Subject: six-legged walking robot for schools

Hello,

We make teaching equipment and sell it through education dealers. They keep asking for a six-legged walking robot kit for pupils of 12 and up. We expect to sell 600 a year. It is a mid-priced product: cost matters, but a robot that breaks in its first term costs us the dealer.

The robot must walk forwards, sideways and round on the spot, and set its feet down without dragging them. It should step over a 30 mm obstacle and carry a 0.2 kg camera or display on its back. We want half an hour of walking on a charge, and a teacher must be able to change the battery between lessons with one hand tool. Ready to walk, without the camera, it should weigh no more than 2.8 kg. Standing, it must fit on a 500 mm square of desk.

It should notice obstacles ahead, from 5 cm to 3 m, and play sounds. Pupils program it by radio or through a USB-C lead, and plug in their own sensors on 2.54 mm pin leads. One switch on the robot must stop all the legs, even with a computer connected.

It lives in dry classrooms, on desks and floors, and gets handled all day, so there must be no sharp edges. Dealers have little room for spares. Keep the variety down, and let them replace a damaged leg with hand tools without opening the body.

We are a small sheet-metal shop with an assembly bench. We can pay for two dedicated forming tools at most, and everything must go together by hand.

Regards

The designer's answer:

**What the feet ask of the drives**

1. **Load case.** I allow 2.6 kg for the robot and add 0.2 kg of payload. Walking on three legs, the lone middle leg carries up to half: 2.8 × 9.81 / 2 = 13.7 N. This sizes the leg.

2. **Three driven joints a leg.** Swing and lift alone would save six servos, 0.40 kg. But a foot 100 mm from its swing axis then moves on an arc, and over 20 degrees it leaves a straight line by 100 × (1 − cos 20°) = 6 mm. That is the dragging the customer rules out, so each leg also gets a knee.

3. **One bought servo for all 18 joints.** It is a serial bus servo of 40 × 20 × 40.5 mm and 66.8 g, rated at 0.78 N m and stalling at 3.43 N m. One type keeps the spares few.
   - Lift: 0.78 / 13.7 = 57 mm is the furthest that a foot may stand from its lift axis. With the 75 mm thigh level, the servo would need 1.03 N m. The robot therefore walks with thighs at least 41 degrees below level and shins nearly upright.
   - Knee: it stands over the foot. A foot 20 mm out of line asks for 0.27 N m.
   - Swing: its axis is upright, so weight gives it no torque on a level floor. Starting at 1 m/s² takes 2.8 N; even on one foot that is 0.28 N m.

**A leg that fits any corner**

4. **Forks held on both sides.** A bracket on the horn alone would put 13.7 N × 100 mm = 1.37 N m of tilt into the servo's output bearing. I add an idler disc on a 5 × 8 × 2.5 ball bearing at the far side. The tilt becomes a pair of forces of about 27 N, 50 mm apart. Horn and idler have the same 7.8 mm pilot and four M2 holes on a 14 mm circle. Stall torque loads each horn screw with 3.43 / (4 × 0.007) = 122 N.

5. **Hip in one piece.** Two U-brackets back to back would double the folded pieces and put a bolted joint in the load path. One cross-shaped blank of 2.5 mm 5052 gives two ears to the swing servo and two to the lift servo, with the axes 43.5 mm apart. In 1.5 mm it should begin to yield near 1.8 N m, which a hard landing, a hand or a stalled servo can exceed. Strength goes with thickness squared, so 2 mm sheet would reach only 3.2 N m, still under stall; 2.5 mm bears 1.8 × (2.5 / 1.5)² = 5.0 N m for some 70 g more in all. The windows for the lead's tie end 3.4 mm short of the folds. One M2 × 5 screw serves these ears and the shin's fork.

6. **Thigh and shin as channels.** The thigh, 1.2 mm thick, holds two servos tail to tail, with 15 mm between them at 75 mm between axes. The shin is 1.5 mm thick and tapers 7 degrees a side from the knee's fork to the foot. A separate folded foot bracket closes its end and takes a bought rubber foot with an M4 screw. All six legs are identical, so one spare leg serves every position, once its two servos have been given their bus addresses.

**A body that the servos hold apart**

7. **Two plates with six servos as pillars.** A moulded tub would need its own large tool and still need seats for the servos. Two laser-cut 1.2 mm plates are screwed to each hip servo, with three screws above and four below. The 40.2 mm wall between them stands 0.3 mm short of the servos, so it carries no load.

8. **Where the two tools go.** The wall has tight curves both ways and openings for leads; the dome curves in two directions. Both are ABS mouldings. The wall needs no slide, because its openings run out to a rim. The dome needs one slide, for the eye holes.

9. **Battery below, boards behind.** Three 18650 cells lie in the front round behind a hatch, and the two boards sit in the rear round. The main board's pin ports open through the rear deck, its USB-C socket through a notch in the wall. The ultrasonic ranger looks out through the dome, with rubber sleeves that keep its sound out of the shell. The 3 W speaker faces down.

**Power, and stopping it**

10. **Supply.** A full pack gives 12.6 V and the servos take 8.4 V at most, so each leg has a 7 V converter. It is sized for 15 A, three stalled servos. The pack cannot feed all 18 at stall (90 A), so the controller shares 15 A among them.

11. **Switch.** Off, it opens the drive transistor and also removes the converters' enable line. A low-leakage diode and a pull-down keep USB power from holding that line up.

12. **Leg leads.** One harness a leg runs from the board through a gate in the wall to three keyed plugs. It passes no closed hole on the leg, so its plugs can go in last. A loop on each side of its tie pays out for swing and lift.

**Making 600 a year**

- Sheet pieces: laser-cut and folded on a press brake, inside radius one thickness. This needs no press tools. The smaller ones are tumbled; the limp body plates have their open edges broken 0.3 mm on a mill.
- Visible sheet: powder-coated about 0.06 mm thick, so pivot holes are cut at 8 mm for the 7.8 mm pilots.
- Idlers: turned from 6061 bar and tapped.
- Eye sleeves: cut from EPDM tube.
- Circuit boards: 1.6 mm FR4, etched and reflowed.
- Bought: servos, horns, bearings, pack, ranger, speaker, switch, charge socket, feet, harnesses and fasteners.

**Assembly and service**

1. Fit horn and idler to every servo. Slide two servos into each thigh from its open underside and screw both sides.
2. Bolt the foot to its bracket and the bracket into the shin. Spring shin and hip bracket over the pilots. The horn's centre screw goes in afterwards, since its head stands above the pilot.
3. Fit speaker, power board and battery clamp to the lower plate. Plug in the harnesses, lay them over its edge and set the wall down over them.
4. Screw on the hip servos, then the upper plate with dome, ranger and main board.
5. Hang the legs, push in their plugs and tie the leads.
6. Plug in the pack, push it up through the hatch and fit the cover.

To replace a leg: nine screws, two plugs and one cable tie, all outside the body.

**Against the brief**

The model doesn't yet have the second ranger asked for below.

- Forwards, sideways, turning, no dragging: three joints a leg allow it; gait to be tested.
- 30 mm obstacle: met. Raising the thigh to level with the shin upright lifts the foot 75 × sin 41° = 49 mm.
- 0.2 kg payload: met. The lift servos carry it within their rating while feet stay within 57 mm. That uses the whole rating at an estimated 2.6 kg; at 2.8 kg the limit is 0.78 / (3.0 × 9.81 / 2) = 53 mm, so the controller's limit must be set from the weighed robot. On a plain deck it would have to be strapped or taped on, so the upper plate has four M3 clinch nuts for it, 74 mm apart across and 86 mm along, outside the ports and the main board. Whatever it stands on has to leave the switch, the ports, the charge socket and the aerial's window bare. Its screws may reach no more than 12 mm below the top of the deck, since leg leads run under the front two nuts.
- Half an hour: to be tested. 11.1 V × 2.6 Ah = 28.9 Wh; the charging diode costs about a tenth, leaving 26 Wh for an estimated 50 W, or 0.52 h. A twentieth lost to wear uses up that margin, so cells of more than 2.6 Ah should be tried too.
- 2.8 kg: estimated at 2.6 kg, of which 1.2 kg is servos; to be weighed.
- 500 mm square: met, about 417 × 443 mm with the feet at 57 mm.
- Battery change: met, three screws and one plug, with one cross-head screwdriver.
- Obstacles from 5 cm to 3 m: missed for low things close by, the rest to be tested. The ranger is rated for 2 cm to 4 m, but it looks out about 215 mm above the floor. Its beam spreads about 15 degrees to each side, so at 5 cm it misses all that is lower than 215 − 50 × tan 15° = 202 mm. The design isn't finished without a second ranger that looks down ahead of the front feet; its place and tilt have to be tried out, and it adds to the cost.
- Sound, USB-C, pin leads: met, by the 3 W speaker, a 14 × 11.5 mm notch for plug grips up to 12.35 × 6.5 mm, and ports of 2.54 mm pin headers.
- Radio: to be tested for range, since the aerial lies between two metal plates, under a small window. If it falls short, the aerial must move outside them.
- One switch: provided in two ways; to be tested with USB connected.
- No sharp edges: edges tumbled or broken; to be checked by hand.
- Few spares, leg replaced from outside: met, if the hip bracket springs off and on by hand, which is to be tested.
- Two forming tools: met, one mould for the wall and one for the dome.
- Assembly by hand: met, with a hand press for the clinch nuts and bearings and a heated tip for the dome's inserts, but for the hip brackets, whose springing over the pilots is to be tested.
- Cost: not costed. Parts, moulds and labour have to be priced at 600 a year, and the customer must be asked for a target.
- Lasting beyond the first term: not shown. Servo gears and lead loops need an endurance run under walking load before release.

**Weak spots**

- The hip bracket should begin to yield near 5.0 N m of lift or swing torque, an estimate to be tested. The controller stops the lift and swing servos at 1.7 N m, but a hard landing or a hand can exceed both figures. Its ears are also (2.5 / 1.5)³ = 4.6 times as stiff as 1.5 mm ones. Pupils handle the robot all day, so no robot may be sold until a sample leg has been fitted, dropped and twisted, to show whether the bracket outlasts hard landings and hands, and still springs over the pilots by hand.
- There are no brakes: the body sinks when power is cut. This stays open until a trial with the payload shows whether it can trap fingers; if so, the lower plate needs rubber stops.
- The shin's toe ends 1.5 mm short of the sole. If the foot tucks in more than about 11 degrees from upright, the toe lands first. The gait must stay within that, or the toe be shortened.

design.py (build123d, millimetres) builds the pieces and their assembly, and ends with product, the parts list, where each made piece names the folder of its shop programs. Its other words: bodies: what moves as one, the first standing still; joins: how the copies of a body hold; joints: a tree, each at 0 in the pose drawn; flexible: thin and springy; cables: drawn only; order: each copy with the way it comes from, and how far; show: about six seconds of the product at work; yearly: how many are made in a year; spec: the ratings, loads, sizes and flows of such a product; drives: what moves each axis; tools: tool points with their payload; balances: it walks, flies, swims or balances. Part 1 of 2:

FILE: design.py
"""A six-legged teaching robot with 18 bus servos, folded aluminium legs and a moulded dome."""
import math
from collections import defaultdict
from functools import cache

from build123d import *


# Skeleton. Legs count anticlockwise from the middle left one; the robot faces -y.
MIDDLE_X = 92.5
CORNER_X, CORNER_Y = 62, 121
HIPS = {1: (MIDDLE_X, 0, 0), 2: (CORNER_X, CORNER_Y, 45), 3: (-CORNER_X, CORNER_Y, 135),
        4: (-MIDDLE_X, 0, 180), 5: (-CORNER_X, -CORNER_Y, 225), 6: (CORNER_X, -CORNER_Y, 315)}  # x, y, heading
COXA, FEMUR, TIBIA = 43.5, 75, 119.5  # swing to lift, lift to knee, knee to the foot's seat
AXES = ("swing", "lift", "knee")
RANGES = ((-90, 90), (-95, 95), (-45, 135))  # from a straight, level leg; the controller keeps the legs off each other and off the body
POSE = {1: (1, -18.5, 52.5), 2: (-1, 58.5, 55), 3: (-14.5, 45.5, 40.5),
        4: (2.5, -34, 49.5), 5: (14.5, -75.5, 34), 6: (-30, -75, 25)}

# Sheet: 5052, folded on an inside radius of one thickness
THIN, THICK = 1.2, 1.5
HIP_T = 2.5  # hip bracket; 1.5 would yield at about half of a servo's stall torque
FORK_GAP = 0.15  # on each side of a fork or channel, for the coat and the scatter of the folds; the screws draw it shut
CORNER = 1.5  # on sheet corners that a hand can touch
EDGE_BREAK = 0.3  # milled on the open edges of both body plates; the smaller sheet pieces are tumbled
M2_CLEAR, M3_CLEAR, M4_CLEAR = 2.4, 3.4, 4.5
M2_CLOSE = 2.2  # 2.08 when coated: these screws clock their piece and bear a servo's torque in shear
CLINCH_HOLE = 4.2  # shank of M3 self-clinching nuts and standoffs

# Bus servo; its output is the z axis
SERVO_L, SERVO_W, SERVO_H = 40, 20, 40.5
RATED, STALL, SPEED = 0.78, 3.43, 375  # N m, N m, degrees a second
SERVO_NOSE, SERVO_CORNER, SERVO_BEVEL = 10, 2, 0.6
FACE = SERVO_H / 2
SEAMS, SEAM = (9, -9), 0.4
COLLAR_D, COLLAR_H = 18, 0.75
SPLINE_D, SPLINE_ROOT, SPLINE_TEETH = 5.9, 5.4, 25  # 25T servo spline
SPLINE_FROM, SPLINE_TO, SHAFT_FROM = 21.2, 24, 12
HORN_SIDE = [(-20, 7), (-20, -7), (-27, 0)]  # M2 holes in the horn face
IDLER_SIDE = [(-27.5, 7.5), (-27.5, -7.5)]  # M2 holes in the idler face
IDLER_FRONT = [(-15.5, 7.5), (-15.5, -7.5)]  # two more, used on the lower plate only
CASE_THREAD, CENTRE_THREAD = 6, 7
SOCKET_X, SOCKET_Z, OUTLET_DEEP = -3.5, -12, 1.5
PLUG_W, PLUG_H, PLUG_L, SOCKET_DEEP, PLUG_LEAD = 7.5, 4, 6.5, 7, 0.4
KEY_W, KEY_H, PLUG_GRIP = 2, 0.6, 0.05  # the plug is that much wider than its socket
BOOT_L, BOOT_W, BOOT_H = 10, 7, 4  # the plug's moulded grip, which seats on the case

# Horn and idler
DISC_D, DISC_OUT, DISC_EDGE = 20, 25, 0.4  # DISC_OUT: outer face from the servo's middle
HORN_T, HORN_HUB, HORN_HOLE = 3, 9, 3.2
HORN_CIRCLE = 14  # standard 25T disc: four holes on 14 mm
PILOT_D, PILOT_BORE, PILOT_H = 7.8, 6.2, 0.7  # the ring round each centre screw; a fork springs over it and seats on it
IDLER_T, SEAT_DEEP, SEAT_LEAD = 3.5, 2.7, 0.3
BEARING_BORE, BEARING_D, BEARING_W, BEARING_RING, SHIELD_D = 5, 8, 2.5, 6, 7  # MR85
SEAT_D = BEARING_D - 0.01  # N7, a light press
BEARING_OUT = DISC_OUT - IDLER_T + SEAT_DEEP
FORK = DISC_OUT + FORK_GAP  # half the inside width of every fork
CHEEK, HIP_CHEEK = FORK + THICK, FORK + HIP_T  # outer faces of the shin's fork and of the hip bracket's ears
PIVOT_HOLE = 8  # 0.08 over the pilot when coated

# Hip bracket
EAR_W, HIP_COVE, HIP_HOLE = 22, 11, 9
HIP_FLAT = FORK - HIP_T  # the web runs this far before it folds
EAR_REACH = COXA / 2 - HIP_T / 2 - HIP_T  # from the end of the fold to the pivot
WINDOW_L, WINDOW_W = 3.2, 4.5
WINDOW_AT = 13  # between the idler's edge and the fold
TIE_AT, TIE_W, TIE_T, TIE_HEAD = WINDOW_AT, 2.5, 1, (4.7, 5, 3.6)  # cable tie through the lower ear's window

# Leg harness: flat three-core leads of 18, 20 and 22 AWG, by their thickness
BODY_LEAD_D, HIP_LEAD_D, LEAD_D = 2, 1.7, 1.4

# Thigh
THIGH_IN = FACE + FORK_GAP
THIGH_TOP, THIGH_L, SIDE_L = 13.5, 95, 45
THIGH_SLOT_L, THIGH_SLOT_W, THIGH_SLOT_PITCH = 20, 7.5, 55
NOTCH_R, NOTCH_AT = 5, 12
TIE_HOLE, TIE_Z = 5, -3

# Shin and foot
CHEEK_W, TAPER = 25, 7
KINK_X, FOLD_FROM, FOLD_TO = 43.5, 2, 73  # the fold's ends are measured along the flank from the kink
SHIELD_X, SHIELD_R, TOE_X, TOE_R = 36.5, 25, 113, 15
SHIN_SLOT_X, SHIN_SLOT_L, SHIN_SLOT_W = 75, 51, 12
FOOT_SCREW_AT, FOOT_SCREW_PITCH = 62.5, 13
FOOT_LEG = 20.5

# Rubber foot 20 x 10
RUBBER_FOOT_D = 20  # diameter at the product
RUBBER_FOOT_D2 = 17  # diameter at the floor
RUBBER_FOOT_H = 10  # height
RUBBER_FOOT_HOLE = 4.3  # hole for the screw
RUBBER_FOOT_SINK = 9  # recess for the screw's head
RUBBER_FOOT_SEAT = 2.8  # from the product to the face under the screw's head
RUBBER_FOOT_WASHER = 10.6  # washer's outside diameter
SOLE_R = 0.08 * RUBBER_FOOT_H + 0.3

# Body: a figure of eight, the larger round in front
FRONT_Y, FRONT_R, REAR_Y, REAR_R, WAIST_X = -46, 56, 56, 48, 46
LOBE_END, LOBE_NOTCH, END_COVE, SIDE_COVE, MIDDLE_COVE = 10.5, 12, 35, 14, 8
WALL, WALL_SET_IN, DRAFT = 2.4, 2, 1
WALL_H = SERVO_H - 0.3  # the servos, not the wall, space the plates
STUB_X, STUB_W, STUB_CORNER, STUB_REAR_COVE, STUB_FRONT_COVE = 60, 17, 3.5, 6, 2
BOSS_D, BOSS_HOLE, BOSS_HOLE_DEEP, CORE_D, BOSS_ROOT = 7, 2.4, 12, 4.7, 0.8  # for 2.9 tapping screws
WALL_BOSSES = [(28, -86), (-28, -86), (0, 96.8), (48.8, -17), (-48.8, -17)]
PEG_D, PEG_HOLE, PEG_L, PEG_LEAD, PEG_Y, PEG_ANGLE = 2.2, 2.5, 1.1, 0.3, 25, 105  # pegs on the wall's rims, which locate the plates
GATE_W, GATE_H = 6, 14  # open to the lower rim: the wall is set down over the leg leads
SHUT_OFF = 3  # degrees that the edges of the gates and the USB notch lean, where steel shuts on steel
FRONT_GATE, REAR_GATE, MIDDLE_GATE_X = 48, 27, 53.3  # degrees from the middle line, and x on the stub's back
LEAD_SLOT = (47, 0, 14, 10)  # x, y, length, width: for the leads of add-ons
PAYLOAD_NUTS = [(37, 9), (-37, 9), (37, 95), (-37, 95)]  # M3, for a camera or display; clear of the main board, but leg leads run under the front two and the power board's tongue under one

# Dome and eyes
DOME_R, DOME_SKIRT, DOME_WALL = 47, 8, 2
DOME_BOSS_R, DOME_BOSS_START, INSERT_D, INSERT_L = 42.5, 90, 4, 4  # for M3 heat-set inserts
EYE_PITCH, EYE_Z, EYE_HOLE, EYE_D, PUPIL_D = 26, 15, 16.5, 11.5, 2
CAN_D, CAN_L, CAN_MOUTH = 16, 12, 2.5  # HC-SR04 ranger
RANGER_Y, RANGER_L, RANGER_W, RANGER_HOLES = -71.5, 45, 20, (41, 16.5)
HEADER_PITCH, HEADER_PIN, HEADER_OFF, HEADER_PAST, HOUSING_L = 2.54, 0.64, 4, 6.5, 14  # its angled four-pin header, and the lead's housing
SLEEVE_D, SLEEVE_PRESS = 18.5, 0.4  # rubber wells from the cans to the eye holes, pressed by the dome
SPACER_D, SPACER_L, CRYSTAL = 4, 4, (10, 4, 3.5)  # they keep the ranger's crystal and joints off the stand
STAND_Y = RANGER_Y - SPACER_L
STAND_W, STAND_H, STAND_FOOT, STAND_SCREWS = 48, 27, 17, (30, 12)  # screws: pitch, behind the upright
GROMMET_Y, GROMMET_HOLE, GROMMET_BORE, GROMMET_D, GROMMET_LIP = -20, 14, 10, 18, 1.5

# Inside the body
PACK_Y, PACK_L, CELL_D = -50, 69, 18.6  # three wrapped 18650 cells
PAD_L, PAD_W, PAD_T, PAD_GAP = 50, 20, 6, 4.1  # foam, squeezed by a third
CLAMP_W, CLAMP_PLAY, CLAMP_FOOT, CLAMP_TAB, CLAMP_COVE = 24, 0.6, 10.5, 12, 4
CLAMP_IN, CLAMP_SIDE = PACK_L / 2 + CLAMP_PLAY, 1.5 * CELL_D + CLAMP_PLAY  # half the bay, and half the hatch under it
CLAMP_ROOF = CELL_D + PAD_GAP - THIN  # the pack lies on the hatch's cover
CLAMP_SCREW_X = 43
COVER_LAP, COVER_CORNER, COVER_EAR, COVER_SCREW_X, COVER_SCREW_OUT = 3, 4, 10, 27, 6
XT30_W, XT30_H, XT30_NOSE, XT30_GRIP, XT30_PITCH, XT30_WALL = 10.2, 5.2, 5, 8, 5, 0.8
PACK_LEAD_D = 2.6  # 16 AWG
PACK_MOUTH = (-21, CELL_D + 1, CELL_D + XT30_H / 2 + XT30_WALL)  # of the socket on top of the pack; it faces -x
SPEAKER_Y, SPEAKER_FLANGE, SPEAKER_POST = 1, 0.8, 4
GRILLE_HOLE, GRILLE_RINGS = 4.5, ((0, 1), (6.5, 6), (13, 12))  # radius, holes
VENT_L, VENT_W, VENT_PITCH, VENTS = 44, 3, 8, 5
SWITCH_AT, JACK_AT, JACK_PLAY = (-22, 16), (26, 16), 0.2

# Loudspeaker
SPEAKER_FRAME_W = 40  # frame's width, both ways
SPEAKER_FRAME_DEEP = 18  # depth behind the flange
SPEAKER_FRAME_CUT = 37  # cut-out
SPEAKER_FRAME_PITCH = 33  # between the screw holes, both ways
SPEAKER_FRAME_HOLE = 3.2  # screw hole
SPEAKER_FRAME_TRAY = 8  # basket depth
SPEAKER_FRAME_MAG = 30  # magnet diameter
SPEAKER_FRAME_MAG_T = 6  # magnet thickness
SPEAKER_FRAME_MAG_ID = 14  # magnet's hole
SPEAKER_FRAME_PLATE = 2  # thickness of each steel plate at the magnet

# Main switch
ROCKER_SWITCH_L = 21  # rim length, in front of the panel
ROCKER_SWITCH_W = 15  # rim width
ROCKER_SWITCH_RIM = 2  # rim thickness
ROCKER_SWITCH_CUT_L = 19.2  # cut-out length
ROCKER_SWITCH_CUT_W = 13  # cut-out width
ROCKER_SWITCH_PANEL_MIN = 0.8  # thinnest panel
ROCKER_SWITCH_PANEL_MAX = 2.5  # thickest panel
ROCKER_SWITCH_DEPTH = 12.5  # body depth behind the panel's front, without the tabs
ROCKER_SWITCH_TILT = 10  # tilt of the rocker to either side
ROCKER_SWITCH_TAB_W = 4.8  # width of the push-on tabs
ROCKER_SWITCH_TAB_L = 7.5  # length of the tabs
ROCKER_SWITCH_TABS = [[0, 0], [7, 0]]  # tabs' places, x and y

# Charge socket
DC_PANEL_SOCKET_PIN = 2.45  # centre pin
DC_PANEL_SOCKET_MOUTH = 6.3  # opening for the plug
DC_PANEL_SOCKET_FLANGE = 13.8  # flange diameter
DC_PANEL_SOCKET_FLANGE_H = 2  # flange height
DC_PANEL_SOCKET_NECK = 12  # major diameter of the neck's thread
DC_PANEL_SOCKET_FLATS = 11  # across the neck's two flats
DC_PANEL_SOCKET_LEN = 14  # neck length behind the panel's front
DC_PANEL_SOCKET_DEEP = 10  # depth that the plug enters
DC_PANEL_SOCKET_PANEL = 2  # panel thickness as drawn
DC_PANEL_SOCKET_NUT = 14  # nut, across flats
DC_PANEL_SOCKET_NUT_H = 4.3  # nut height
DC_PANEL_SOCKET_TAGS = [[0, 0], [0, -4], [0, 4]]  # solder tags, as [x, y]: centre pin, sleeve, switch
DC_PANEL_SOCKET_TAG = [2.2, 0.4, 4.5]  # tag: width, thickness, length

# Boards; their origin is the centre of the rear round
BOARD_T, BOARD_W, BOARD_FRONT, BOARD_REAR, BOARD_R, BOARD_HOLE = 1.6, 76, -31, 36, 42, 3.2
POWER_FRONT, TONGUE_W, TONGUE_END = -34, 16, -55  # the tongue beside the speaker carries the charge guard
POWER_POST, MAIN_POST = 6, 10
POWER_HOLES = [(34, -27), (-34, -27), (14, 31.5), (-14, 31.5)]
MAIN_HOLES = [(34, -27), (-34, -27), (29, 22), (-29, 22)]
LEG_SOCKET_X = 29.6
LEG_SOCKETS = {n: (side * LEG_SOCKET_X, row) for side, legs in ((1, (6, 1, 2)), (-1, (5, 4, 3))) for n, row in zip(legs, (-9, 5, 19))}
PACK_SOCKET = (-22, -22)
POWER_SOCKETS = {"charge": (27, -37), "switch": (25, -27), "link": (19, -19.6)}
RAIL_VOLTS, SHARED_AMPS = 7, 15  # of the leg rails, and what the controller allows them together
MAIN_SOCKETS = {"ranger": -6, "speaker": 4, "link": 14}
PORT_PITCH = 5.08  # 2.54 mm pin headers, every second row
JUMPERS_AT, GPIO_AT, AUX_AT, AERIAL_AT = (0, -14), (-18, 0), (18, 0), (0, 33)
PORT_WINDOWS = [(JUMPERS_AT, 32, 8), (GPIO_AT, 22, 11), (AUX_AT, 22, 13), (AERIAL_AT, 20, 9)]
USB_Y, USB_NOTCH_W, USB_NOTCH_H = -14, 14, 11.5  # clears the 12.35 x 6.5 grip of a USB-C plug
POWER_Z = -FACE - THIN + POWER_POST
MAIN_Z = FACE + THIN - MAIN_POST - BOARD_T

UP, DOWN = (Align.CENTER, Align.CENTER, Align.MIN), (Align.CENTER, Align.CENTER, Align.MAX)
FROM_LEFT = (Align.MIN, Align.CENTER)
CUT = Mode.SUBTRACT
X, Y, Z = Vector(1, 0, 0), Vector(0, 1, 0), Vector(0, 0, 1)


def sin(a):
    return math.sin(math.radians(a))


def cos(a):
    return math.cos(math.radians(a))


def tan(a):
    return math.tan(math.radians(a))


def seat(n):
    """Where the hip servo of leg n stands in the body; x points out along the leg."""
    x, y, heading = HIPS[n]
    return Location((x, y, 0), (0, 0, heading))


def on_seats(spots):
    return [seat(n) * Pos(*spot) for n in HIPS for spot in spots]


def on_board(spots):
    return [(x, REAR_Y + y) for x, y in spots]


def corners(sketch, test):
    return [v for v in sketch.vertices() if test(v.X, v.Y)]


def fold(centre, start, toward, length, t, angle=90):
    """Adds a fold about centre. The sheet lies on the side start and curls toward the side toward."""
    along = start.cross(toward)
    with BuildSketch(Plane(centre, x_dir=along, z_dir=toward), mode=Mode.PRIVATE) as section:
        with Locations((0, 1.5 * t)):
            Rectangle(length, t)
    revolve(section.sketch, Axis(centre, along), angle)


def pivot_ear(width, reach):
    """A round-ended fork cheek with the horn's holes; the pivot is the origin, the root lies at x = reach."""
    with BuildSketch(mode=Mode.PRIVATE) as ear:
        Circle(width / 2)
        Rectangle(reach, width, align=FROM_LEFT)
        Circle(PIVOT_HOLE / 2, mode=CUT)
        with PolarLocations(HORN_CIRCLE / 2, 4):
            Circle(M2_CLOSE / 2, mode=CUT)
    return ear.sketch


# ---------------------------------------------------------------- legs

def make_hip_bracket():
    """One cross-shaped blank: two ears fold in over the hip servo, two fold out round the thigh."""
    middle = X * COXA / 2
    with BuildSketch() as ear:
        add(pivot_ear(EAR_W, EAR_REACH))
        with Locations((WINDOW_AT, 0)):
            Rectangle(WINDOW_L, WINDOW_W, mode=CUT)
    with BuildPart() as bracket:
        with BuildSketch(Plane.YZ.offset(COXA / 2)) as web:
            Rectangle(2 * HIP_FLAT, EAR_W)
            Rectangle(EAR_W, 2 * HIP_FLAT)
            fillet(corners(web, lambda x, y: max(abs(x), abs(y)) < EAR_W), HIP_COVE)
            Circle(HIP_HOLE / 2, mode=CUT)
        extrude(amount=HIP_T / 2, both=True)
        for way, side in ((-X, Z), (-X, -Z), (X, Y), (X, -Y)):
            fold(middle + way * 1.5 * HIP_T + side * HIP_FLAT, -way, side, EAR_W, HIP_T)
            extrude(Plane(middle + way * COXA / 2 + side * FORK, x_dir=-way, z_dir=side) * ear.sketch, HIP_T, dir=side)
    return bracket.part


def thigh_spots(spots):
    """The same case holes of both thigh servos, as x along the thigh and z."""
    return [(at, z) for x, z in spots for at in (-x, FEMUR + x)]


def make_thigh():
    """A channel that carries the lift and knee servos back to back."""
    flat, crease = THIGH_IN - THIN, THIGH_TOP - 2 * THIN
    with BuildPart() as thigh:
        with BuildSketch(Plane((FEMUR / 2, 0, THIGH_TOP))):
            SlotOverall(THIGH_L, 2 * flat)
            with GridLocations(THIGH_SLOT_PITCH, 0, 2, 1):
                SlotOverall(THIGH_SLOT_L, THIGH_SLOT_W, mode=CUT)
        extrude(amount=-THIN)
        for side, screws, hole in ((-1, HORN_SIDE, M2_CLOSE), (1, IDLER_SIDE, M2_CLEAR)):
            fold(Vector(FEMUR / 2, side * flat, crease), Z, Y * side, SIDE_L, THIN)
            with BuildSketch(Plane.XZ.offset(-side * THIGH_IN)) as cheek:
                with Locations((FEMUR / 2, crease)):
                    Rectangle(SIDE_L, crease + SERVO_W / 2, align=(Align.CENTER, Align.MAX))
                fillet(cheek.vertices().group_by(Axis.Y)[0], CORNER)
                with Locations(*thigh_spots([(-NOTCH_AT, 0)])):
                    Circle(NOTCH_R, mode=CUT)
                with Locations((FEMUR / 2, TIE_Z)):
                    Circle(TIE_HOLE / 2, mode=CUT)
                with Locations(*thigh_spots(screws)):
                    Circle(hole / 2, mode=CUT)
            extrude(amount=THIN, dir=Y * side)
    return thigh.part


def flank(side, inset=0):
    """Inside face of a shin's tapered flank: its start at the kink, the way to the foot, and the way out."""
    run, out = Vector(cos(TAPER), -side * sin(TAPER), 0), Vector(sin(TAPER), side * cos(TAPER), 0)
    return Vector(KINK_X, side * (FORK - THICK), 0) + out * (THICK - inset), run, out


def make_shin():
    """A tapered channel. Its flanks run on past the shield, kinked parallel, as the knee's fork."""
    crease = CHEEK_W / 2
    with BuildPart() as shin:
        edge = {side: [(start + run * at - out * THICK) for at in (FOLD_FROM, FOLD_TO)] for side in (1, -1) for start, run, out in [flank(side)]}
        with BuildSketch(Plane.XY.offset(crease + THICK)):
            with BuildLine():
                ThreePointArc(edge[1][0], (SHIELD_X - SHIELD_R, 0), edge[-1][0])
                Line(*edge[-1])
                ThreePointArc(edge[-1][1], (TOE_X + TOE_R, 0), edge[1][1])
                Line(*edge[1])
            make_face()
            with Locations((SHIN_SLOT_X, 0)):
                SlotOverall(SHIN_SLOT_L, SHIN_SLOT_W, mode=CUT)
        extrude(amount=THICK)
        for side in (1, -1):
            start, run, out = flank(side)
            fold((edge[side][0] + edge[side][1]) / 2 + Z * crease, Z, out, FOLD_TO - FOLD_FROM, THICK)
            with BuildSketch(Plane(start, x_dir=run, z_dir=out)) as cheek:
                Rectangle(FOLD_TO, CHEEK_W, align=FROM_LEFT)
                fillet(corners(cheek, lambda x, y: x > FOLD_FROM and y * side > 0), CORNER)
                with Locations((FOOT_SCREW_AT, FOOT_SCREW_PITCH / 2), (FOOT_SCREW_AT, -FOOT_SCREW_PITCH / 2)):
                    Circle(M3_CLEAR / 2, mode=CUT)
            extrude(amount=THICK)
            fold(start - out * THICK, Y * side, X, CHEEK_W, THICK, TAPER)
            extrude(Plane(Y * side * FORK, x_dir=X, z_dir=Y * side) * pivot_ear(CHEEK_W, KINK_X), THICK, dir=Y * side)
    return shin.part


def make_foot_bracket():
    """A splayed U inside the shin's end, drawn in the shin's frame."""
    start, run, out = flank(1, FORK_GAP)
    bend_at = (TIBIA - 2 * THIN - (start - out * 2 * THIN).X) / run.X  # along the flank
    with BuildPart() as bracket:
        with BuildSketch(Plane.YZ.offset(TIBIA)):
            Rectangle(2 * (start + run * bend_at - out * 2 * THIN).Y, CHEEK_W)
            Circle(M4_CLEAR / 2, mode=CUT)
        extrude(amount=-THIN)
        for side in (1, -1):
            start, run, out = flank(side, FORK_GAP)
            fold(start + run * bend_at - out * 2 * THIN, X, Y * side, CHEEK_W, THIN, 90 - TAPER)
            with BuildSketch(Plane(start, x_dir=run, z_dir=out)) as leg:
                with Locations((bend_at - FOOT_LEG, 0)):
                    Rectangle(FOOT_LEG, CHEEK_W, align=FROM_LEFT)
                fillet(leg.vertices().group_by(Axis.X)[0], 2)
                with Locations((FOOT_SCREW_AT, FOOT_SCREW_PITCH / 2), (FOOT_SCREW_AT, -FOOT_SCREW_PITCH / 2)):
                    Circle(M3_CLEAR / 2, mode=CUT)
            extrude(amount=-THIN)
    return bracket.part


def make_idler():
    """Carries a fork's second cheek on a ball bearing. The face toward the servo is z = 0."""
    with BuildPart() as idler:
        Cylinder(DISC_D / 2, IDLER_T, align=UP)
        chamfer(idler.edges().filter_by(GeomType.CIRCLE), DISC_EDGE)
        Cylinder(PILOT_D / 2, IDLER_T + PILOT_H, align=UP)
        chamfer(idler.edges().group_by(Axis.Z)[-1], DISC_EDGE)
        Cylinder(SEAT_D / 2, SEAT_DEEP, align=UP, mode=CUT)  # bearing seat
        chamfer(idler.edges().group_by(Axis.Z)[0].sort_by(SortBy.RADIUS)[0], SEAT_LEAD)
        Hole(PILOT_BORE / 2)
        with PolarLocations(HORN_CIRCLE / 2, 4):
            Hole(1)  # M2
    return idler.part


# ---------------------------------------------------------------- body

def figure_of_eight(set_in):
    with BuildSketch(mode=Mode.PRIVATE) as eight:
        with Locations((0, FRONT_Y)):
            Circle(FRONT_R - set_in)
            Rectangle(2 * (FRONT_R - set_in), -FRONT_Y, align=(Align.CENTER, Align.MIN))
        with Locations((0, REAR_Y)):
            Circle(REAR_R - set_in)
            Rectangle(2 * (WAIST_X - set_in), REAR_Y, align=(Align.CENTER, Align.MAX))
        fillet(corners(eight, lambda x, y: REAR_Y / 2 < y < REAR_Y), REAR_R + set_in)
    return eight.sketch


@cache
def plate_outline():
    """The figure of eight with a lobe for each hip servo."""
    with BuildSketch(mode=Mode.PRIVATE) as plate:
        add(figure_of_eight(0))
        with Locations(*on_seats([(-LOBE_END, 0)])):
            Rectangle(SERVO_L, SERVO_W, align=(Align.MAX, Align.CENTER))
        roots = corners(plate, lambda x, y: abs(y) > REAR_Y + SERVO_W and abs(y) < CORNER_Y - SERVO_W and x)
        fillet([v for v in roots if abs(v.X) < CORNER_X / 2], END_COVE)
        fillet(corners(plate, lambda x, y: REAR_Y + SERVO_W < abs(y) < CORNER_Y - SERVO_L / 2 - SERVO_W / 2 and abs(x) > CORNER_X / 2), SIDE_COVE)
        fillet(corners(plate, lambda x, y: abs(y) < SERVO_W and abs(x) < STUB_X), MIDDLE_COVE)
        with Locations(*on_seats([(0, 0)])):
            Circle(LOBE_NOTCH, mode=CUT)
        fillet(corners(plate, lambda x, y: any(LOBE_NOTCH + 1 < math.dist((x, y), hip[:2]) < SERVO_W for hip in HIPS.values())), CORNER)
    return plate.sketch


DOME_BOSSES = [(DOME_BOSS_R * cos(DOME_BOSS_START + 120 * k), DOME_BOSS_R * sin(DOME_BOSS_START + 120 * k)) for k in range(3)]
STAND_SPOTS = [(side * STAND_SCREWS[0] / 2, STAND_Y + STAND_SCREWS[1]) for side in (1, -1)]
CLAMP_SPOTS = [(side * CLAMP_SCREW_X, PACK_Y) for side in (1, -1)]
SPEAKER_SPOTS = [(a * SPEAKER_FRAME_PITCH / 2, SPEAKER_Y + b * SPEAKER_FRAME_PITCH / 2) for a in (1, -1) for b in (1, -1)]
GRILLE_SPOTS = [(r * cos(360 * k / count), SPEAKER_Y + r * sin(360 * k / count)) for r, count in GRILLE_RINGS for k in range(count)]
VENT_SPOTS = on_board([(0, (k - (VENTS - 1) / 2) * VENT_PITCH) for k in range(VENTS)])
COVER_SPOTS = [(0, -CLAMP_SIDE - COVER_SCREW_OUT), *[(side * COVER_SCREW_X, CLAMP_SIDE + COVER_SCREW_OUT) for side in (1, -1)]]  # from the pack's middle
HATCH_NUTS = [(x, PACK_Y + y) for x, y in COVER_SPOTS]
RIM, RIM_LEAN = WALL_SET_IN + WALL / 2, WALL_H * tan(DRAFT)  # from the plates' edge to the middle of the wall's lower rim, and on to its upper
LOWER_PEGS = [(0, FRONT_Y - FRONT_R + RIM), (WAIST_X - RIM, PEG_Y)]
UPPER_PEGS = [((REAR_R - RIM - RIM_LEAN) * cos(PEG_ANGLE), REAR_Y + (REAR_R - RIM - RIM_LEAN) * sin(PEG_ANGLE)), (WAIST_X - RIM - RIM_LEAN, PEG_Y)]


def make_upper_plate():
    with BuildPart() as plate:
        with BuildSketch():
            add(plate_outline())
            with Locations(*on_seats(HORN_SIDE)):
                Circle(M2_CLEAR / 2, mode=CUT)
            with Locations(*UPPER_PEGS):
                Circle(PEG_HOLE / 2, mode=CUT)
            with Locations(LEAD_SLOT[:2]):
                RectangleRounded(*LEAD_SLOT[2:], 1, mode=CUT)
            with Locations(*[(x, FRONT_Y + y) for x, y in DOME_BOSSES], *STAND_SPOTS):
                Circle(M3_CLEAR / 2, mode=CUT)
            with Locations(*on_board(MAIN_HOLES), *PAYLOAD_NUTS):
                Circle(CLINCH_HOLE / 2, mode=CUT)
            with Locations((0, GROMMET_Y)):
                Circle(GROMMET_HOLE / 2, mode=CUT)
            for at, length, width in PORT_WINDOWS:
                with Locations(*on_board([at])):
                    RectangleRounded(length, width, 1.5, mode=CUT)  # ports and aerial
            with Locations(SWITCH_AT):
                Rectangle(ROCKER_SWITCH_CUT_L, ROCKER_SWITCH_CUT_W, mode=CUT)  # cut-out of a 21 x 15 rocker switch
            with BuildSketch(mode=Mode.PRIVATE) as jack:
                Circle((DC_PANEL_SOCKET_NECK + JACK_PLAY) / 2)
                Rectangle(DC_PANEL_SOCKET_FLANGE, DC_PANEL_SOCKET_FLATS + JACK_PLAY, mode=Mode.INTERSECT)
            with Locations(JACK_AT):
                add(jack.sketch, mode=CUT)  # M12 charge socket with two flats
        extrude(amount=THIN)
    return plate.part


def make_lower_plate():
    with BuildPart() as plate:
        with BuildSketch():
            add(plate_outline())
            with Locations(*on_seats(IDLER_SIDE + IDLER_FRONT)):
                Circle(M2_CLOSE / 2, mode=CUT)
            with Locations(*LOWER_PEGS):
                Circle(PEG_HOLE / 2, mode=CUT)
            with Locations((0, PACK_Y)):
                RectangleRounded(2 * CLAMP_IN, 2 * CLAMP_SIDE, CORNER, mode=CUT)  # battery hatch
            with Locations(*WALL_BOSSES, *CLAMP_SPOTS):
                Circle(M3_CLEAR / 2, mode=CUT)
            with Locations(*on_board(POWER_HOLES), *SPEAKER_SPOTS, *HATCH_NUTS):
                Circle(CLINCH_HOLE / 2, mode=CUT)
            with Locations(*GRILLE_SPOTS):
                Circle(GRILLE_HOLE / 2, mode=CUT)  # speaker grille
            with Locations(*VENT_SPOTS):
                SlotOverall(VENT_L, VENT_W, mode=CUT)  # vents under the converters
        extrude(amount=THIN)
    return plate.part


def make_battery_cover():
    """Shuts the hatch in the lower plate and holds the pack up against its pad"""
    half_x, half_y = CLAMP_IN + COVER_LAP, CLAMP_SIDE + COVER_LAP
    with BuildPart() as cover:
        with BuildSketch() as outline:
            RectangleRounded(2 * half_x, 2 * half_y, COVER_CORNER)
            for x, y in COVER_SPOTS:
                with Locations((x, y / 2)):
                    SlotCenterToCenter(abs(y), COVER_EAR, rotation=90)
            fillet(corners(outline, lambda x, y: abs(y) < half_y + 1 and abs(x) < half_x - COVER_CORNER - 1), CORNER)
            with Locations(*COVER_SPOTS):
                Circle(M3_CLEAR / 2, mode=CUT)
        extrude(amount=THIN)
    return cover.part


def wall_room(inset):
    """All that the body wall encloses, taken inset from its outside."""
    with BuildPart(mode=Mode.PRIVATE) as room:
        with BuildSketch() as ring:
            add(figure_of_eight(WALL_SET_IN + inset))
            RectangleRounded(2 * (STUB_X - inset), STUB_W - 2 * inset, STUB_CORNER - inset)
            fillet(corners(ring, lambda x, y: 0 < y < STUB_W and abs(x) < WAIST_X), STUB_REAR_COVE + inset)
            fillet(corners(ring, lambda x, y: -STUB_W < y < 0 and abs(x) < FRONT_R - 1), STUB_FRONT_COVE + inset)
        extrude(amount=WALL_H)
        draft(room.faces().sort_by(Axis.Z)[1:-1], Plane.XY, DRAFT)
    return room.part


def gate(n):
    """The opening for leg n's lead, at the foot of the wall's outside; x points out."""
    x, y, _ = HIPS[n]
    side = math.copysign(1, x)
    if y == 0:
        return Location((side * MIDDLE_GATE_X, STUB_W / 2, 0), (0, 0, 90))
    centre, radius, heading = (FRONT_Y, FRONT_R, -90 + side * FRONT_GATE) if y < 0 else (REAR_Y, REAR_R, 90 - side * REAR_GATE)
    return Location((0, centre, 0), (0, 0, heading)) * Pos(radius - WALL_SET_IN, 0)


def gate_opening():
    """Open to the lower rim, in the frame of its gate."""
    with BuildPart(mode=Mode.PRIVATE) as way_out:
        with BuildSketch(Plane.YZ) as opening:
            Trapezoid(GATE_W, GATE_H, 90 - SHUT_OFF, align=(Align.CENTER, Align.MIN))
            fillet(opening.vertices().group_by(Axis.Y)[-1], 1.5)
        extrude(amount=2 * WALL, both=True)
    return way_out.part


def wall_corings():
    """The bosses are cored from above, down to their pilot holes."""
    deep = WALL_H - BOSS_HOLE_DEEP
    with BuildPart(mode=Mode.PRIVATE) as pins:
        with Locations(*[(x, y, WALL_H) for x, y in WALL_BOSSES]):
            Cone(CORE_D / 2, CORE_D / 2 + deep * tan(DRAFT / 2), deep, align=DOWN)
    return pins.part


def usb_notch():
    """Open to the upper rim, in front of the main board's USB-C socket."""
    with BuildPart(mode=Mode.PRIVATE) as notch:
        with BuildSketch(Plane((-WAIST_X, REAR_Y + USB_Y, WALL_H), x_dir=Y, z_dir=-X)) as opening:
            Trapezoid(USB_NOTCH_W, USB_NOTCH_H, 90 - SHUT_OFF, align=(Align.CENTER, Align.MIN))
            fillet(opening.vertices().group_by(Axis.Y)[-1], 2)
        extrude(amount=3 * WALL, both=True)
    return notch.part


def wall_pegs():
    """Two on each rim; they end just inside the plates."""
    with BuildPart(mode=Mode.PRIVATE) as pegs:
        with Locations(*LOWER_PEGS):
            Cylinder(PEG_D / 2, PEG_L, align=DOWN)
        with Locations(*[(x, y, WALL_H) for x, y in UPPER_PEGS]):
            Cylinder(PEG_D / 2, SERVO_H - WALL_H + PEG_L, align=UP)
        ends = pegs.edges().group_by(Axis.Z)
        chamfer(ends[0] + ends[-1], PEG_LEAD)
    return pegs.part


def boss_roots(wall):
    """The upright edges along which the bosses meet the wall."""
    return [e for e in wall.edges() if e.geom_type != GeomType.LINE and e.bounding_box().size.Z > WALL_H / 2
            and any(math.dist(spot, tuple(e.center())[:2]) < BOSS_D / 2 + 0.5 for spot in WALL_BOSSES)]


def make_body_wall():
    with BuildPart() as wall:
        add(wall_room(0))
        add(wall_room(WALL), mode=CUT)
        with Locations(*WALL_BOSSES):
            Cone(BOSS_D / 2, BOSS_D / 2 + WALL_H * tan(DRAFT / 2), WALL_H, align=UP)
        fillet(boss_roots(wall.part), BOSS_ROOT)
        with Locations(*WALL_BOSSES):
            Cone(BOSS_HOLE / 2, BOSS_HOLE / 2 - BOSS_HOLE_DEEP * tan(DRAFT / 2), BOSS_HOLE_DEEP, align=UP, mode=CUT)
        add(wall_corings(), mode=CUT)
        add(usb_notch(), mode=CUT)
        add(wall_pegs())
        with Locations(*map(gate, HIPS)):
            add(gate_opening(), mode=CUT)
    return wall.part


def dome_room(inset):
    """The dome as a solid, taken inset from its outside."""
    r = DOME_R - inset
    with BuildPart(mode=Mode.PRIVATE) as room:
        with BuildSketch(Plane.YZ):
            with BuildLine():
                brim = (r * cos(DRAFT), DOME_SKIRT + r * sin(DRAFT))
                Polyline((0, DOME_SKIRT + r), (0, 0), (brim[0] + brim[1] * tan(DRAFT), 0), brim)
                RadiusArc(brim, (0, DOME_SKIRT + r), -r)
            make_face()
        revolve(axis=Axis.Z)
    return room.part


def eye_pins():
    """The eye holes, which widen toward the front."""
    with BuildPart(mode=Mode.PRIVATE) as pins:
        with BuildSketch(Plane.XZ.offset(DOME_R - CAN_L - DOME_WALL)):
            with Locations((EYE_PITCH / 2, EYE_Z), (-EYE_PITCH / 2, EYE_Z)):
                Circle(EYE_HOLE / 2)
        extrude(amount=DOME_R, taper=-DRAFT)
    return pins.part


def make_dome():
    with BuildPart() as bosses:  # cored right up to the shell
        with Locations(*DOME_BOSSES):
            Cone(BOSS_D / 2, BOSS_D / 2 + DOME_R * tan(DRAFT / 2), DOME_R, align=UP)
            Cone(INSERT_D / 2, INSERT_D / 2 - DOME_R * tan(DRAFT / 2), DOME_R, align=UP, mode=CUT)
    with BuildPart() as dome:
        add(dome_room(0))
        add(dome_room(DOME_WALL) - bosses.part, mode=CUT)
        add(eye_pins(), mode=CUT)
    return dome.part


EYE_OFF = math.hypot(EYE_PITCH / 2, EYE_Z - DOME_SKIRT)  # from the dome's centre to an eye's axis
EYE_SLANT = math.degrees(math.atan2(EYE_Z - DOME_SKIRT, EYE_PITCH / 2))
SLEEVE_R = (CAN_D + SLEEVE_D) / 4
SLEEVE_ENDS = [math.sqrt((DOME_R - DOME_WALL) ** 2 - (EYE_OFF + side * SLEEVE_R) ** 2) + SLEEVE_PRESS - (FRONT_Y - STAND_Y + THIN) for side in (-1, 1)]
SLEEVE_L, SLEEVE_MITRE = sum(SLEEVE_ENDS) / 2, math.degrees(math.atan2(SLEEVE_ENDS[0] - SLEEVE_ENDS[1], 2 * SLEEVE_R))


def make_eye_sleeve():
    """Rubber tube on a transducer's can, mitred to the inside of the dome: no sound gets into the shell. Its short side is +x."""
    with BuildPart() as sleeve:
        Cylinder(SLEEVE_D / 2, 2 * SLEEVE_L, align=UP)
        Hole(CAN_D / 2)
        split(bisect_by=Plane(Location((0, 0, SLEEVE_L), (0, SLEEVE_MITRE, 0))), keep=Keep.BOTTOM)
    return sleeve.part


RANGER_SPOTS = [(a * RANGER_HOLES[0] / 2, b * RANGER_HOLES[1] / 2) for a in (1, -1) for b in (1, -1)]


def make_ranger_stand():
    """An angle in front of the ranger's board; the back of its upright is y = 0"""
    with BuildPart() as stand:
        with BuildSketch() as foot:
            with Locations((0, THIN)):
                Rectangle(STAND_W, STAND_FOOT, align=(Align.CENTER, Align.MIN))
            fillet(foot.vertices().group_by(Axis.Y)[-1], 2)
            with Locations(*[(x, y - STAND_Y) for x, y in STAND_SPOTS]):
                Circle(CLINCH_HOLE / 2, mode=CUT)
        extrude(amount=THIN)
        fold(Vector(0, THIN, 2 * THIN), -Z, -Y, STAND_W, THIN)
        with BuildSketch(Plane.XZ) as upright:
            with Locations((0, 2 * THIN)):
                Rectangle(STAND_W, STAND_H - 2 * THIN, align=(Align.CENTER, Align.MIN))
            fillet(upright.vertices().group_by(Axis.Y)[-1], 2)
            with Locations((0, EYE_Z)):
                with GridLocations(EYE_PITCH, 0, 2, 1):
                    Circle(EYE_HOLE / 2, mode=CUT)
                with Locations(*RANGER_SPOTS):
                    Circle(M2_CLEAR / 2, mode=CUT)
        extrude(amount=THIN)
    return stand.part


def make_battery_clamp():
    """A hat over the pack with a tab before and behind it"""
    crease, half_x, half_y = CLAMP_ROOF - THIN, CLAMP_IN - THIN, CLAMP_SIDE - THIN
    with BuildPart() as clamp:
        with BuildSketch(Plane.XY.offset(CLAMP_ROOF)) as top:
            Rectangle(2 * half_x, CLAMP_W)
            Rectangle(CLAMP_W, 2 * half_y)
            fillet(corners(top, lambda x, y: max(abs(x), abs(y)) < CLAMP_W), CLAMP_COVE)
        extrude(amount=THIN)
        for side in (1, -1):
            fold(Vector(side * half_x, 0, crease), Z, X * side, CLAMP_W, THIN)
            with BuildSketch(Plane.YZ.offset(side * CLAMP_IN)):
                with Locations((0, crease)):
                    Rectangle(CLAMP_W, crease - 2 * THIN, align=(Align.CENTER, Align.MAX))
            extrude(amount=side * THIN)
            fold(Vector(side * (CLAMP_IN + 2 * THIN), 0, 2 * THIN), -Z, -X * side, CLAMP_W, THIN)
            with BuildSketch(Plane.XY.rotated((0, 0, 90 - side * 90))) as foot:
                with Locations((CLAMP_IN + 2 * THIN, 0)):
                    Rectangle(CLAMP_FOOT, CLAMP_W, align=FROM_LEFT)
                fillet(foot.vertices().group_by(Axis.X)[-1], CLAMP_COVE)
                with Locations((CLAMP_SCREW_X, 0)):
                    Circle(CLINCH_HOLE / 2, mode=CUT)
            extrude(amount=THIN)
            fold(Vector(0, side * half_y, crease), Z, Y * side, CLAMP_W, THIN)
            with BuildSketch(Plane.XZ.offset(-side * (half_y + THIN))) as tab:
                with Locations((0, crease)):
                    Rectangle(CLAMP_W, CLAMP_TAB + THIN, align=(Align.CENTER, Align.MAX))
                fillet(tab.vertices().group_by(Axis.Y)[0], 2)
            extrude(amount=-side * THIN)
    return clamp.part


def board_outline(front, holes):
    with BuildSketch(mode=Mode.PRIVATE) as outline:
        Circle(BOARD_R)
        Rectangle(BOARD_W, -front, align=(Align.CENTER, Align.MAX))
        with Locations((0, front)):
            Rectangle(BOARD_W, BOARD_REAR - front, align=(Align.CENTER, Align.MIN), mode=Mode.INTERSECT)
        with Locations(*holes):
            Circle(BOARD_HOLE / 2, mode=CUT)
    return outline.sketch


def make_power_board():
    """Fuses, charge guard, shunt, main switch transistor and a step-down converter for each leg"""
    with BuildPart() as board:
        with BuildSketch() as outline:
            add(board_outline(POWER_FRONT, POWER_HOLES))
            with Locations((BOARD_W / 2, POWER_FRONT)):
                Rectangle(TONGUE_W, POWER_FRONT - TONGUE_END, align=(Align.MAX, Align.MAX))
            fillet(corners(outline, lambda x, y: y < POWER_FRONT + 1), 2)
        extrude(amount=BOARD_T)
    return board.part


def make_main_board():
    """Radio controller, inertial sensor, bus buffer, amplifier and ports"""
    with BuildPart() as board:
        with BuildSketch() as outline:
            add(board_outline(BOARD_FRONT, MAIN_HOLES))
            fillet(outline.vertices().group_by(Axis.Y)[0], 2)
        extrude(amount=BOARD_T)
    return board.part


# ---------------------------------------------------------------- bought parts

def plug_section(oversize=0):
    with BuildSketch(mode=Mode.PRIVATE) as section:
        Rectangle(PLUG_W + oversize, PLUG_H)
        with Locations((0, PLUG_H / 2)):
            Rectangle(KEY_W, 2 * KEY_H)
    return section.sketch


def socket(side):
    """The mouth of a servo's lead socket; z points out of it."""
    return Plane((SOCKET_X, side * SERVO_W / 2, SOCKET_Z), x_dir=(-side, 0, 0), z_dir=(0, side, 0))


def make_servo_case():
    middle = (SERVO_NOSE - SERVO_L / 2, 0)
    with BuildPart() as case:
        with BuildSketch(), Locations(middle):
            RectangleRounded(SERVO_L, SERVO_W, SERVO_CORNER)
        extrude(amount=FACE, both=True)
        chamfer(case.faces().filter_by(Plane.XY).edges(), SERVO_BEVEL)
        with BuildSketch(*[Plane.XY.offset(z) for z in SEAMS]), Locations(middle):  # between the three parts of the case
            Rectangle(SERVO_L + 1, SERVO_W + 1)
            RectangleRounded(SERVO_L - SEAM, SERVO_W - SEAM, SERVO_CORNER - SEAM / 2, mode=CUT)
        extrude(amount=SEAM, mode=CUT)
        with Locations((0, 0, FACE)):
            Cylinder(COLLAR_D / 2, COLLAR_H, align=UP)
        with Locations((0, 0, SHAFT_FROM)):
            Cylinder(SPLINE_D / 2 + 0.05, FACE, align=UP, mode=CUT)
        with Locations((0, 0, -FACE)):  # the idler bearing's shoulder and stub
            Cylinder(COLLAR_D / 2, COLLAR_H, align=DOWN)
            Cylinder(BEARING_RING / 2, BEARING_OUT - BEARING_W - FACE, align=DOWN)
            Cylinder(BEARING_BORE / 2, BEARING_OUT - 0.1 - FACE, align=DOWN)
        chamfer(case.edges().group_by(Axis.Z)[0], SEAT_LEAD)
        with Locations((0, 0, -BEARING_OUT)):
            Cylinder(1.5, CENTRE_THREAD + 1, align=UP, mode=CUT)
        with Locations(*[(x, y, FACE) for x, y in HORN_SIDE], *[(x, y, CASE_THREAD - FACE) for x, y in IDLER_SIDE + IDLER_FRONT]):
            Cylinder(1, CASE_THREAD, align=DOWN, mode=CUT)
        for side in (1, -1):
            extrude(socket(side) * plug_section(), -SOCKET_DEEP, mode=CUT)
        with Locations((SERVO_NOSE, 0, SOCKET_Z)):  # blanked outlet in the nose
            Box(2 * OUTLET_DEEP, PLUG_W, PLUG_H, mode=CUT)
    return case.part


def spline_section():
    with BuildSketch(mode=Mode.PRIVATE) as section:
        steps = [((SPLINE_ROOT if k % 2 else SPLINE_D) / 2, k * 180 / SPLINE_TEETH) for k in range(2 * SPLINE_TEETH)]
        Polygon(*[(r * cos(a), r * sin(a)) for r, a in steps], align=None)
    return section.sketch


def make_servo_output():
    with BuildPart() as output:
        with Locations((0, 0, SHAFT_FROM)):
            Cylinder(SPLINE_D / 2, SPLINE_FROM - SHAFT_FROM, align=UP)
        extrude(Plane.XY.offset(SPLINE_FROM) * spline_section(), SPLINE_TO - SPLINE_FROM)
        with Locations((0, 0, SPLINE_TO)):
            Cylinder(1.5, CENTRE_THREAD, align=DOWN, mode=CUT)
    return output.part


def make_horn():
    with BuildPart() as horn:
        with Locations((0, 0, DISC_OUT)):
            Cylinder(DISC_D / 2, HORN_T, align=DOWN)
            chamfer(horn.edges().filter_by(GeomType.CIRCLE), DISC_EDGE)
            Cylinder(PILOT_D / 2, PILOT_H, align=UP)
            chamfer(horn.edges().group_by(Axis.Z)[-1], DISC_EDGE)
            Cylinder(PILOT_BORE / 2, PILOT_H, align=UP, mode=CUT)
            Cylinder(HORN_HUB / 2, DISC_OUT - SPLINE_FROM, align=DOWN)
            Hole(HORN_HOLE / 2)
            with PolarLocations(HORN_CIRCLE / 2, 4):
                Hole(1)  # M2
        extrude(Plane.XY.offset(SPLINE_FROM) * spline_section(), SPLINE_TO - SPLINE_FROM, mode=CUT)
    return horn.part


def make_bus_plug():
    """An elbow plug of a leg's harness. The leads are spliced inside its grip, so that its contacts carry one servo only"""
    with BuildPart() as plug:
        extrude(plug_section(PLUG_GRIP), -PLUG_L)
        chamfer(plug.edges().group_by(Axis.Z)[0], PLUG_LEAD)
        with BuildSketch():
            RectangleRounded(BOOT_L, BOOT_W, 1)
        extrude(amount=BOOT_H)
        chamfer(plug.edges().group_by(Axis.Z)[-1], PLUG_LEAD)
    return plug.part


def make_cable_tie():
    """Through an ear's window and round its edge, with the hip lead on edge beside it. The ear's outer face is z = 0"""
    window, edge, lead_w = WINDOW_W / 2, EAR_W / 2, 3 * HIP_LEAD_D
    with BuildPart() as tie:
        with BuildSketch(Plane.YZ):
            bundle = Polygon((window, 0), (edge + HIP_LEAD_D, 0), (edge + HIP_LEAD_D, lead_w), (edge, lead_w), (window, HIP_T), align=None)
            offset(amount=TIE_T)
            add(bundle, mode=CUT)
        extrude(amount=TIE_W / 2, both=True)
        with Locations((0, window, HIP_T)):
            Box(*TIE_HEAD, align=UP)
    return tie.part


def make_tube(outside, inside, length):
    with BuildPart() as tube:
        Cylinder(outside / 2, length, align=UP)
        Hole(inside / 2)
    return tube.part


def make_bearing_outer_ring():
    with BuildPart() as ring:
        Cylinder(BEARING_D / 2, BEARING_W, align=UP)
        Hole(BEARING_RING / 2 + 0.03)
        with Locations((0, 0, 0), (0, 0, BEARING_W)):
            Cylinder(SHIELD_D / 2, 0.4, mode=CUT)  # the shields lie back
    return ring.part


def make_screw(d, length, head_d, head_h, key=0, point=0):
    """A pan or button head screw, with a hexagon socket of size key or else a cross recess."""
    rim, lead = head_h * (0.15 if key else 0.45), point or 0.12 * d
    with BuildPart() as screw:
        with BuildSketch(Plane.XZ):
            with BuildLine():
                crown = ((0.2 if key else 0.28) * head_d + 0.1, head_h)
                Polyline(crown, (0, head_h), (0, -length), (0.3 if point else d / 2 - lead, -length), (d / 2, lead - length), (d / 2, 0), (head_d / 2, 0), (head_d / 2, rim))
                RadiusArc((head_d / 2, rim), crown, -0.45 * head_d)
            make_face()
        revolve(axis=Axis.Z)
        with BuildSketch(Plane.XY.offset(head_h)):
            if key:
                RegularPolygon(key / 2, 6, major_radius=False)
            else:
                Rectangle(0.52 * head_d, 0.13 * head_d)
                Rectangle(0.13 * head_d, 0.52 * head_d)
        extrude(amount=-0.6 * head_h, mode=CUT)
    return screw.part


def make_nut(d, flats, height, collar=0):
    """A hexagon nut; collar is the height of a lock nut's nylon ring."""
    with BuildPart() as nut:
        with BuildSketch():
            RegularPolygon(flats / 2, 6, major_radius=False)
        extrude(amount=height)
        if collar:
            with Locations((0, 0, height)):
                Cone(0.47 * flats, 0.4 * flats, collar, align=UP)
        Hole(d / 2)
    return nut.part


def make_clinch_nut():
    with BuildPart() as nut:
        Cylinder(3.15, 1.5, align=UP)
        Cylinder(CLINCH_HOLE / 2, 0.9, align=DOWN)
        Hole(1.5)
    return nut.part


def make_insert():
    with BuildPart() as insert:
        Cylinder(INSERT_D / 2, INSERT_L, align=DOWN)
        Hole(1.5)
    return insert.part

def make_ranger():
    """The board's face is z = 0; the transducers look along +z."""
    with BuildPart() as ranger:
        Box(RANGER_L, RANGER_W, BOARD_T, align=DOWN)
        with GridLocations(*RANGER_HOLES, 2, 2):
            Hole(1.1)
        with GridLocations(EYE_PITCH, 0, 2, 1):
            Cylinder(CAN_D / 2, CAN_L, align=UP)
            with Locations((0, 0, CAN_L - CAN_MOUTH)):
                Cylinder(EYE_D / 2, CAN_MOUTH, align=UP, mode=CUT)
                Cylinder(PUPIL_D / 2, CAN_MOUTH - 1, align=UP)
        with Locations((0, (CRYSTAL[1] - RANGER_W) / 2 + 0.5)):
            Box(*CRYSTAL, align=UP)
        with Locations((0, 0, -BOARD_T)), GridLocations(EYE_PITCH, 0, 2, 1):
            Box(4, 9, 1.5, align=DOWN)  # chips
        with Locations((0, (RANGER_W - HEADER_PITCH) / 2, -BOARD_T)):  # the header is uppermost, where the dome has room for its plug
            Box(4 * HEADER_PITCH, HEADER_PITCH, HEADER_PITCH, align=DOWN)
            with GridLocations(HEADER_PITCH, 0, 4, 1):
                Box(HEADER_PIN, HEADER_PIN, HEADER_OFF + HEADER_PIN / 2, align=DOWN)
                with Locations((0, 0, -HEADER_OFF)):
                    Box(HEADER_PIN, HEADER_PITCH / 2 + HEADER_PAST, HEADER_PIN, align=(Align.CENTER, Align.MIN, Align.CENTER))
    return ranger.part


def make_ranger_plug():
    """Its mouth is z = 0"""
    with BuildPart() as plug:
        Box(4 * HEADER_PITCH, HEADER_PITCH, HOUSING_L, align=UP)
        with GridLocations(HEADER_PITCH, 0, 4, 1):
            Box(HEADER_PIN - 0.02, HEADER_PIN, HEADER_PAST + 1, align=UP, mode=CUT)
    return plug.part


def make_eye():
    """A transducer's stepped cone."""
    r = EYE_D / 2
    with BuildPart() as eye:
        with BuildSketch(Plane.XZ):
            Polygon((PUPIL_D / 2, 0), (r, 0), (r, 2), (0.65 * r, 1.7), (0.6 * r, 1.2), (PUPIL_D / 2, 0.8), align=None)
        revolve(axis=Axis.Z)
    return eye.part


PACK_INLET = Plane(PACK_MOUTH, x_dir=-Y, z_dir=-X)


def xt30_section(oversize=0):
    """Two bevelled corners, at the minus pole, key it."""
    with BuildSketch(mode=Mode.PRIVATE) as section:
        Rectangle(XT30_W + oversize, XT30_H)
        chamfer(section.vertices().group_by(Axis.X)[-1], 1.5)
    return section.sketch


def make_battery():
    with BuildPart() as pack:
        with BuildSketch(Plane.YZ), Locations((0, CELL_D / 2)):
            Rectangle(2 * CELL_D, 0.8 * CELL_D)
            with GridLocations(CELL_D, 0, 3, 1):
                Circle(CELL_D / 2)
        extrude(amount=PACK_L / 2, both=True)
        with BuildSketch(PACK_INLET), Locations((0, XT30_H / 2 + XT30_WALL)):
            Rectangle(XT30_W + 2 * XT30_WALL, 2 * XT30_H, align=(Align.CENTER, Align.MAX))
        extrude(amount=-XT30_NOSE - 2 * XT30_WALL)
        extrude(PACK_INLET * xt30_section(), -XT30_NOSE, mode=CUT)
    return pack.part


def make_pack_plug():
    with BuildPart() as plug:
        extrude(xt30_section(PLUG_GRIP), -XT30_NOSE)
        chamfer(plug.edges().group_by(Axis.Z)[0], PLUG_LEAD)
        extrude(xt30_section(PLUG_GRIP), XT30_GRIP)
        with GridLocations(XT30_PITCH, 0, 2, 1):
            Hole(PACK_LEAD_D / 2)  # each core runs on as its contact
    return plug.part


def make_battery_pad():
    with BuildPart() as pad:
        Box(PAD_L, PAD_W, PAD_T, align=DOWN)
    return pad.part


def make_grommet():
    with BuildPart() as grommet:
        with Locations((0, 0, -GROMMET_LIP)):
            Cylinder(GROMMET_D / 2, THIN + 2 * GROMMET_LIP, align=UP)
        Hole(GROMMET_BORE / 2)
        fillet(grommet.edges().filter_by(GeomType.CIRCLE), 1)
        add(make_tube(GROMMET_D + 1, GROMMET_HOLE, THIN), mode=CUT)
    return grommet.part


def make_rubber_foot_foot():
    with BuildPart() as foot:
        with Locations((0, 0, -RUBBER_FOOT_H / 2)):
            Cone(RUBBER_FOOT_D2 / 2, RUBBER_FOOT_D / 2, RUBBER_FOOT_H)
        fillet(foot.edges().group_by(Axis.Z)[0], 0.08 * RUBBER_FOOT_H + 0.3)
        with Locations((0, 0, -RUBBER_FOOT_H / 2)):
            Cylinder(RUBBER_FOOT_HOLE / 2, RUBBER_FOOT_H, mode=Mode.SUBTRACT)
        with Locations((0, 0, -(RUBBER_FOOT_H + RUBBER_FOOT_SEAT) / 2)):
            Cylinder(RUBBER_FOOT_SINK / 2, RUBBER_FOOT_H - RUBBER_FOOT_SEAT, mode=Mode.SUBTRACT)
        with Locations((0, 0, 0.5 - RUBBER_FOOT_SEAT)):
            Cylinder(RUBBER_FOOT_WASHER / 2, 1, mode=Mode.SUBTRACT)  # the washer, moulded in
    return foot.part


def make_rubber_foot_washer():
    with BuildPart() as washer:
        with Locations((0, 0, 0.5 - RUBBER_FOOT_SEAT)):
            Cylinder(RUBBER_FOOT_WASHER / 2, 1)
            Cylinder(RUBBER_FOOT_HOLE / 2, 1, mode=Mode.SUBTRACT)
    return washer.part


def make_speaker_frame_frame():
    a, b = SPEAKER_FRAME_CUT / 2 - 1.5, min(SPEAKER_FRAME_MAG / 2 + 3, SPEAKER_FRAME_CUT / 2 - 2)
    with BuildPart() as frame:
        with BuildSketch(Plane.XZ):  # 0.8 mm sheet, pressed to a bowl
            with BuildLine():
                Polyline((0, -SPEAKER_FRAME_TRAY), (b, -SPEAKER_FRAME_TRAY), (a + 0.9, 0), (a + 0.9, 0.8), (a, 0.8), (b - 0.9, -SPEAKER_FRAME_TRAY + 0.8), (0, -SPEAKER_FRAME_TRAY + 0.8), close=True)
            make_face()
        revolve(axis=Axis.Z)
        with PolarLocations((a + b) / 2, 4):
            with Locations((0, 0, -SPEAKER_FRAME_TRAY * 0.48)):
                Box(12, SPEAKER_FRAME_CUT * 0.42, SPEAKER_FRAME_TRAY * 0.5, mode=Mode.SUBTRACT)  # windows behind the cone
        with BuildSketch():
            with BuildSketch(mode=Mode.PRIVATE) as rounds:
                Circle(SPEAKER_FRAME_W / 2)
                with GridLocations(SPEAKER_FRAME_PITCH, SPEAKER_FRAME_PITCH, 2, 2):
                    Circle(SPEAKER_FRAME_HOLE)
            make_hull(rounds.sketch.edges())
            Circle(a, mode=Mode.SUBTRACT)
            with GridLocations(SPEAKER_FRAME_PITCH, SPEAKER_FRAME_PITCH, 2, 2):
                Circle(SPEAKER_FRAME_HOLE / 2, mode=Mode.SUBTRACT)
        extrude(amount=0.8)
        with Locations((0, 0, -SPEAKER_FRAME_TRAY), (0, 0, -SPEAKER_FRAME_TRAY - SPEAKER_FRAME_PLATE - SPEAKER_FRAME_MAG_T)):
            Cylinder(SPEAKER_FRAME_MAG / 2 - 1, SPEAKER_FRAME_PLATE, align=(Align.CENTER, Align.CENTER, Align.MAX))
        with Locations((0, 0, -SPEAKER_FRAME_TRAY)):
            Cylinder(SPEAKER_FRAME_MAG_ID / 2 - 2, SPEAKER_FRAME_DEEP - SPEAKER_FRAME_TRAY, align=(Align.CENTER, Align.CENTER, Align.MAX))  # the pole
    return frame.part


def make_speaker_frame_magnet():
    with BuildPart() as magnet:
        with Locations((0, 0, -SPEAKER_FRAME_TRAY - SPEAKER_FRAME_PLATE)):
            Cylinder(SPEAKER_FRAME_MAG / 2, SPEAKER_FRAME_MAG_T, align=(Align.CENTER, Align.CENTER, Align.MAX))
            Cylinder(SPEAKER_FRAME_MAG_ID / 2, SPEAKER_FRAME_MAG_T, align=(Align.CENTER, Align.CENTER, Align.MAX), mode=Mode.SUBTRACT)
        chamfer(magnet.edges().filter_by(GeomType.CIRCLE), 0.5)
    return magnet.part


def make_speaker_frame_cone():
    a, c, low, roll = SPEAKER_FRAME_CUT / 2 - 1.5, SPEAKER_FRAME_MAG_ID / 2 - 1.4, -SPEAKER_FRAME_TRAY + 2.5, 0.08 * SPEAKER_FRAME_W
    with BuildPart() as cone:
        with BuildSketch(Plane.XZ):  # edge, half-round roll, cone and dust cap: one curve drawn twice, 0.4 mm apart
            with BuildLine():
                for z in (0.8, 1.2):
                    Line((a + 1.5, z), (a - 0.5, z))
                    ThreePointArc((a - 0.5, z), (a - 0.5 - roll / 2, z + 0.35 * roll), (a - 0.5 - roll, z))
                    Line((a - 0.5 - roll, z), (c, low + z))
                    ThreePointArc((c, low + z), (c / 2, low + z + 0.26 * c), (0, low + z + 0.35 * c))
                Line((a + 1.5, 0.8), (a + 1.5, 1.2))
                Line((0, low + 0.35 * c + 0.8), (0, low + 0.35 * c + 1.2))
            make_face()
        revolve(axis=Axis.Z)
        with BuildSketch(Plane.XY.offset(0.8)):  # the card ring that holds the edge down
            Circle(SPEAKER_FRAME_W / 2 - 0.5)
            Circle(a + 0.5, mode=Mode.SUBTRACT)
            with GridLocations(SPEAKER_FRAME_PITCH, SPEAKER_FRAME_PITCH, 2, 2):
                Circle(SPEAKER_FRAME_HOLE, mode=Mode.SUBTRACT)
        extrude(amount=1.2)
    return cone.part
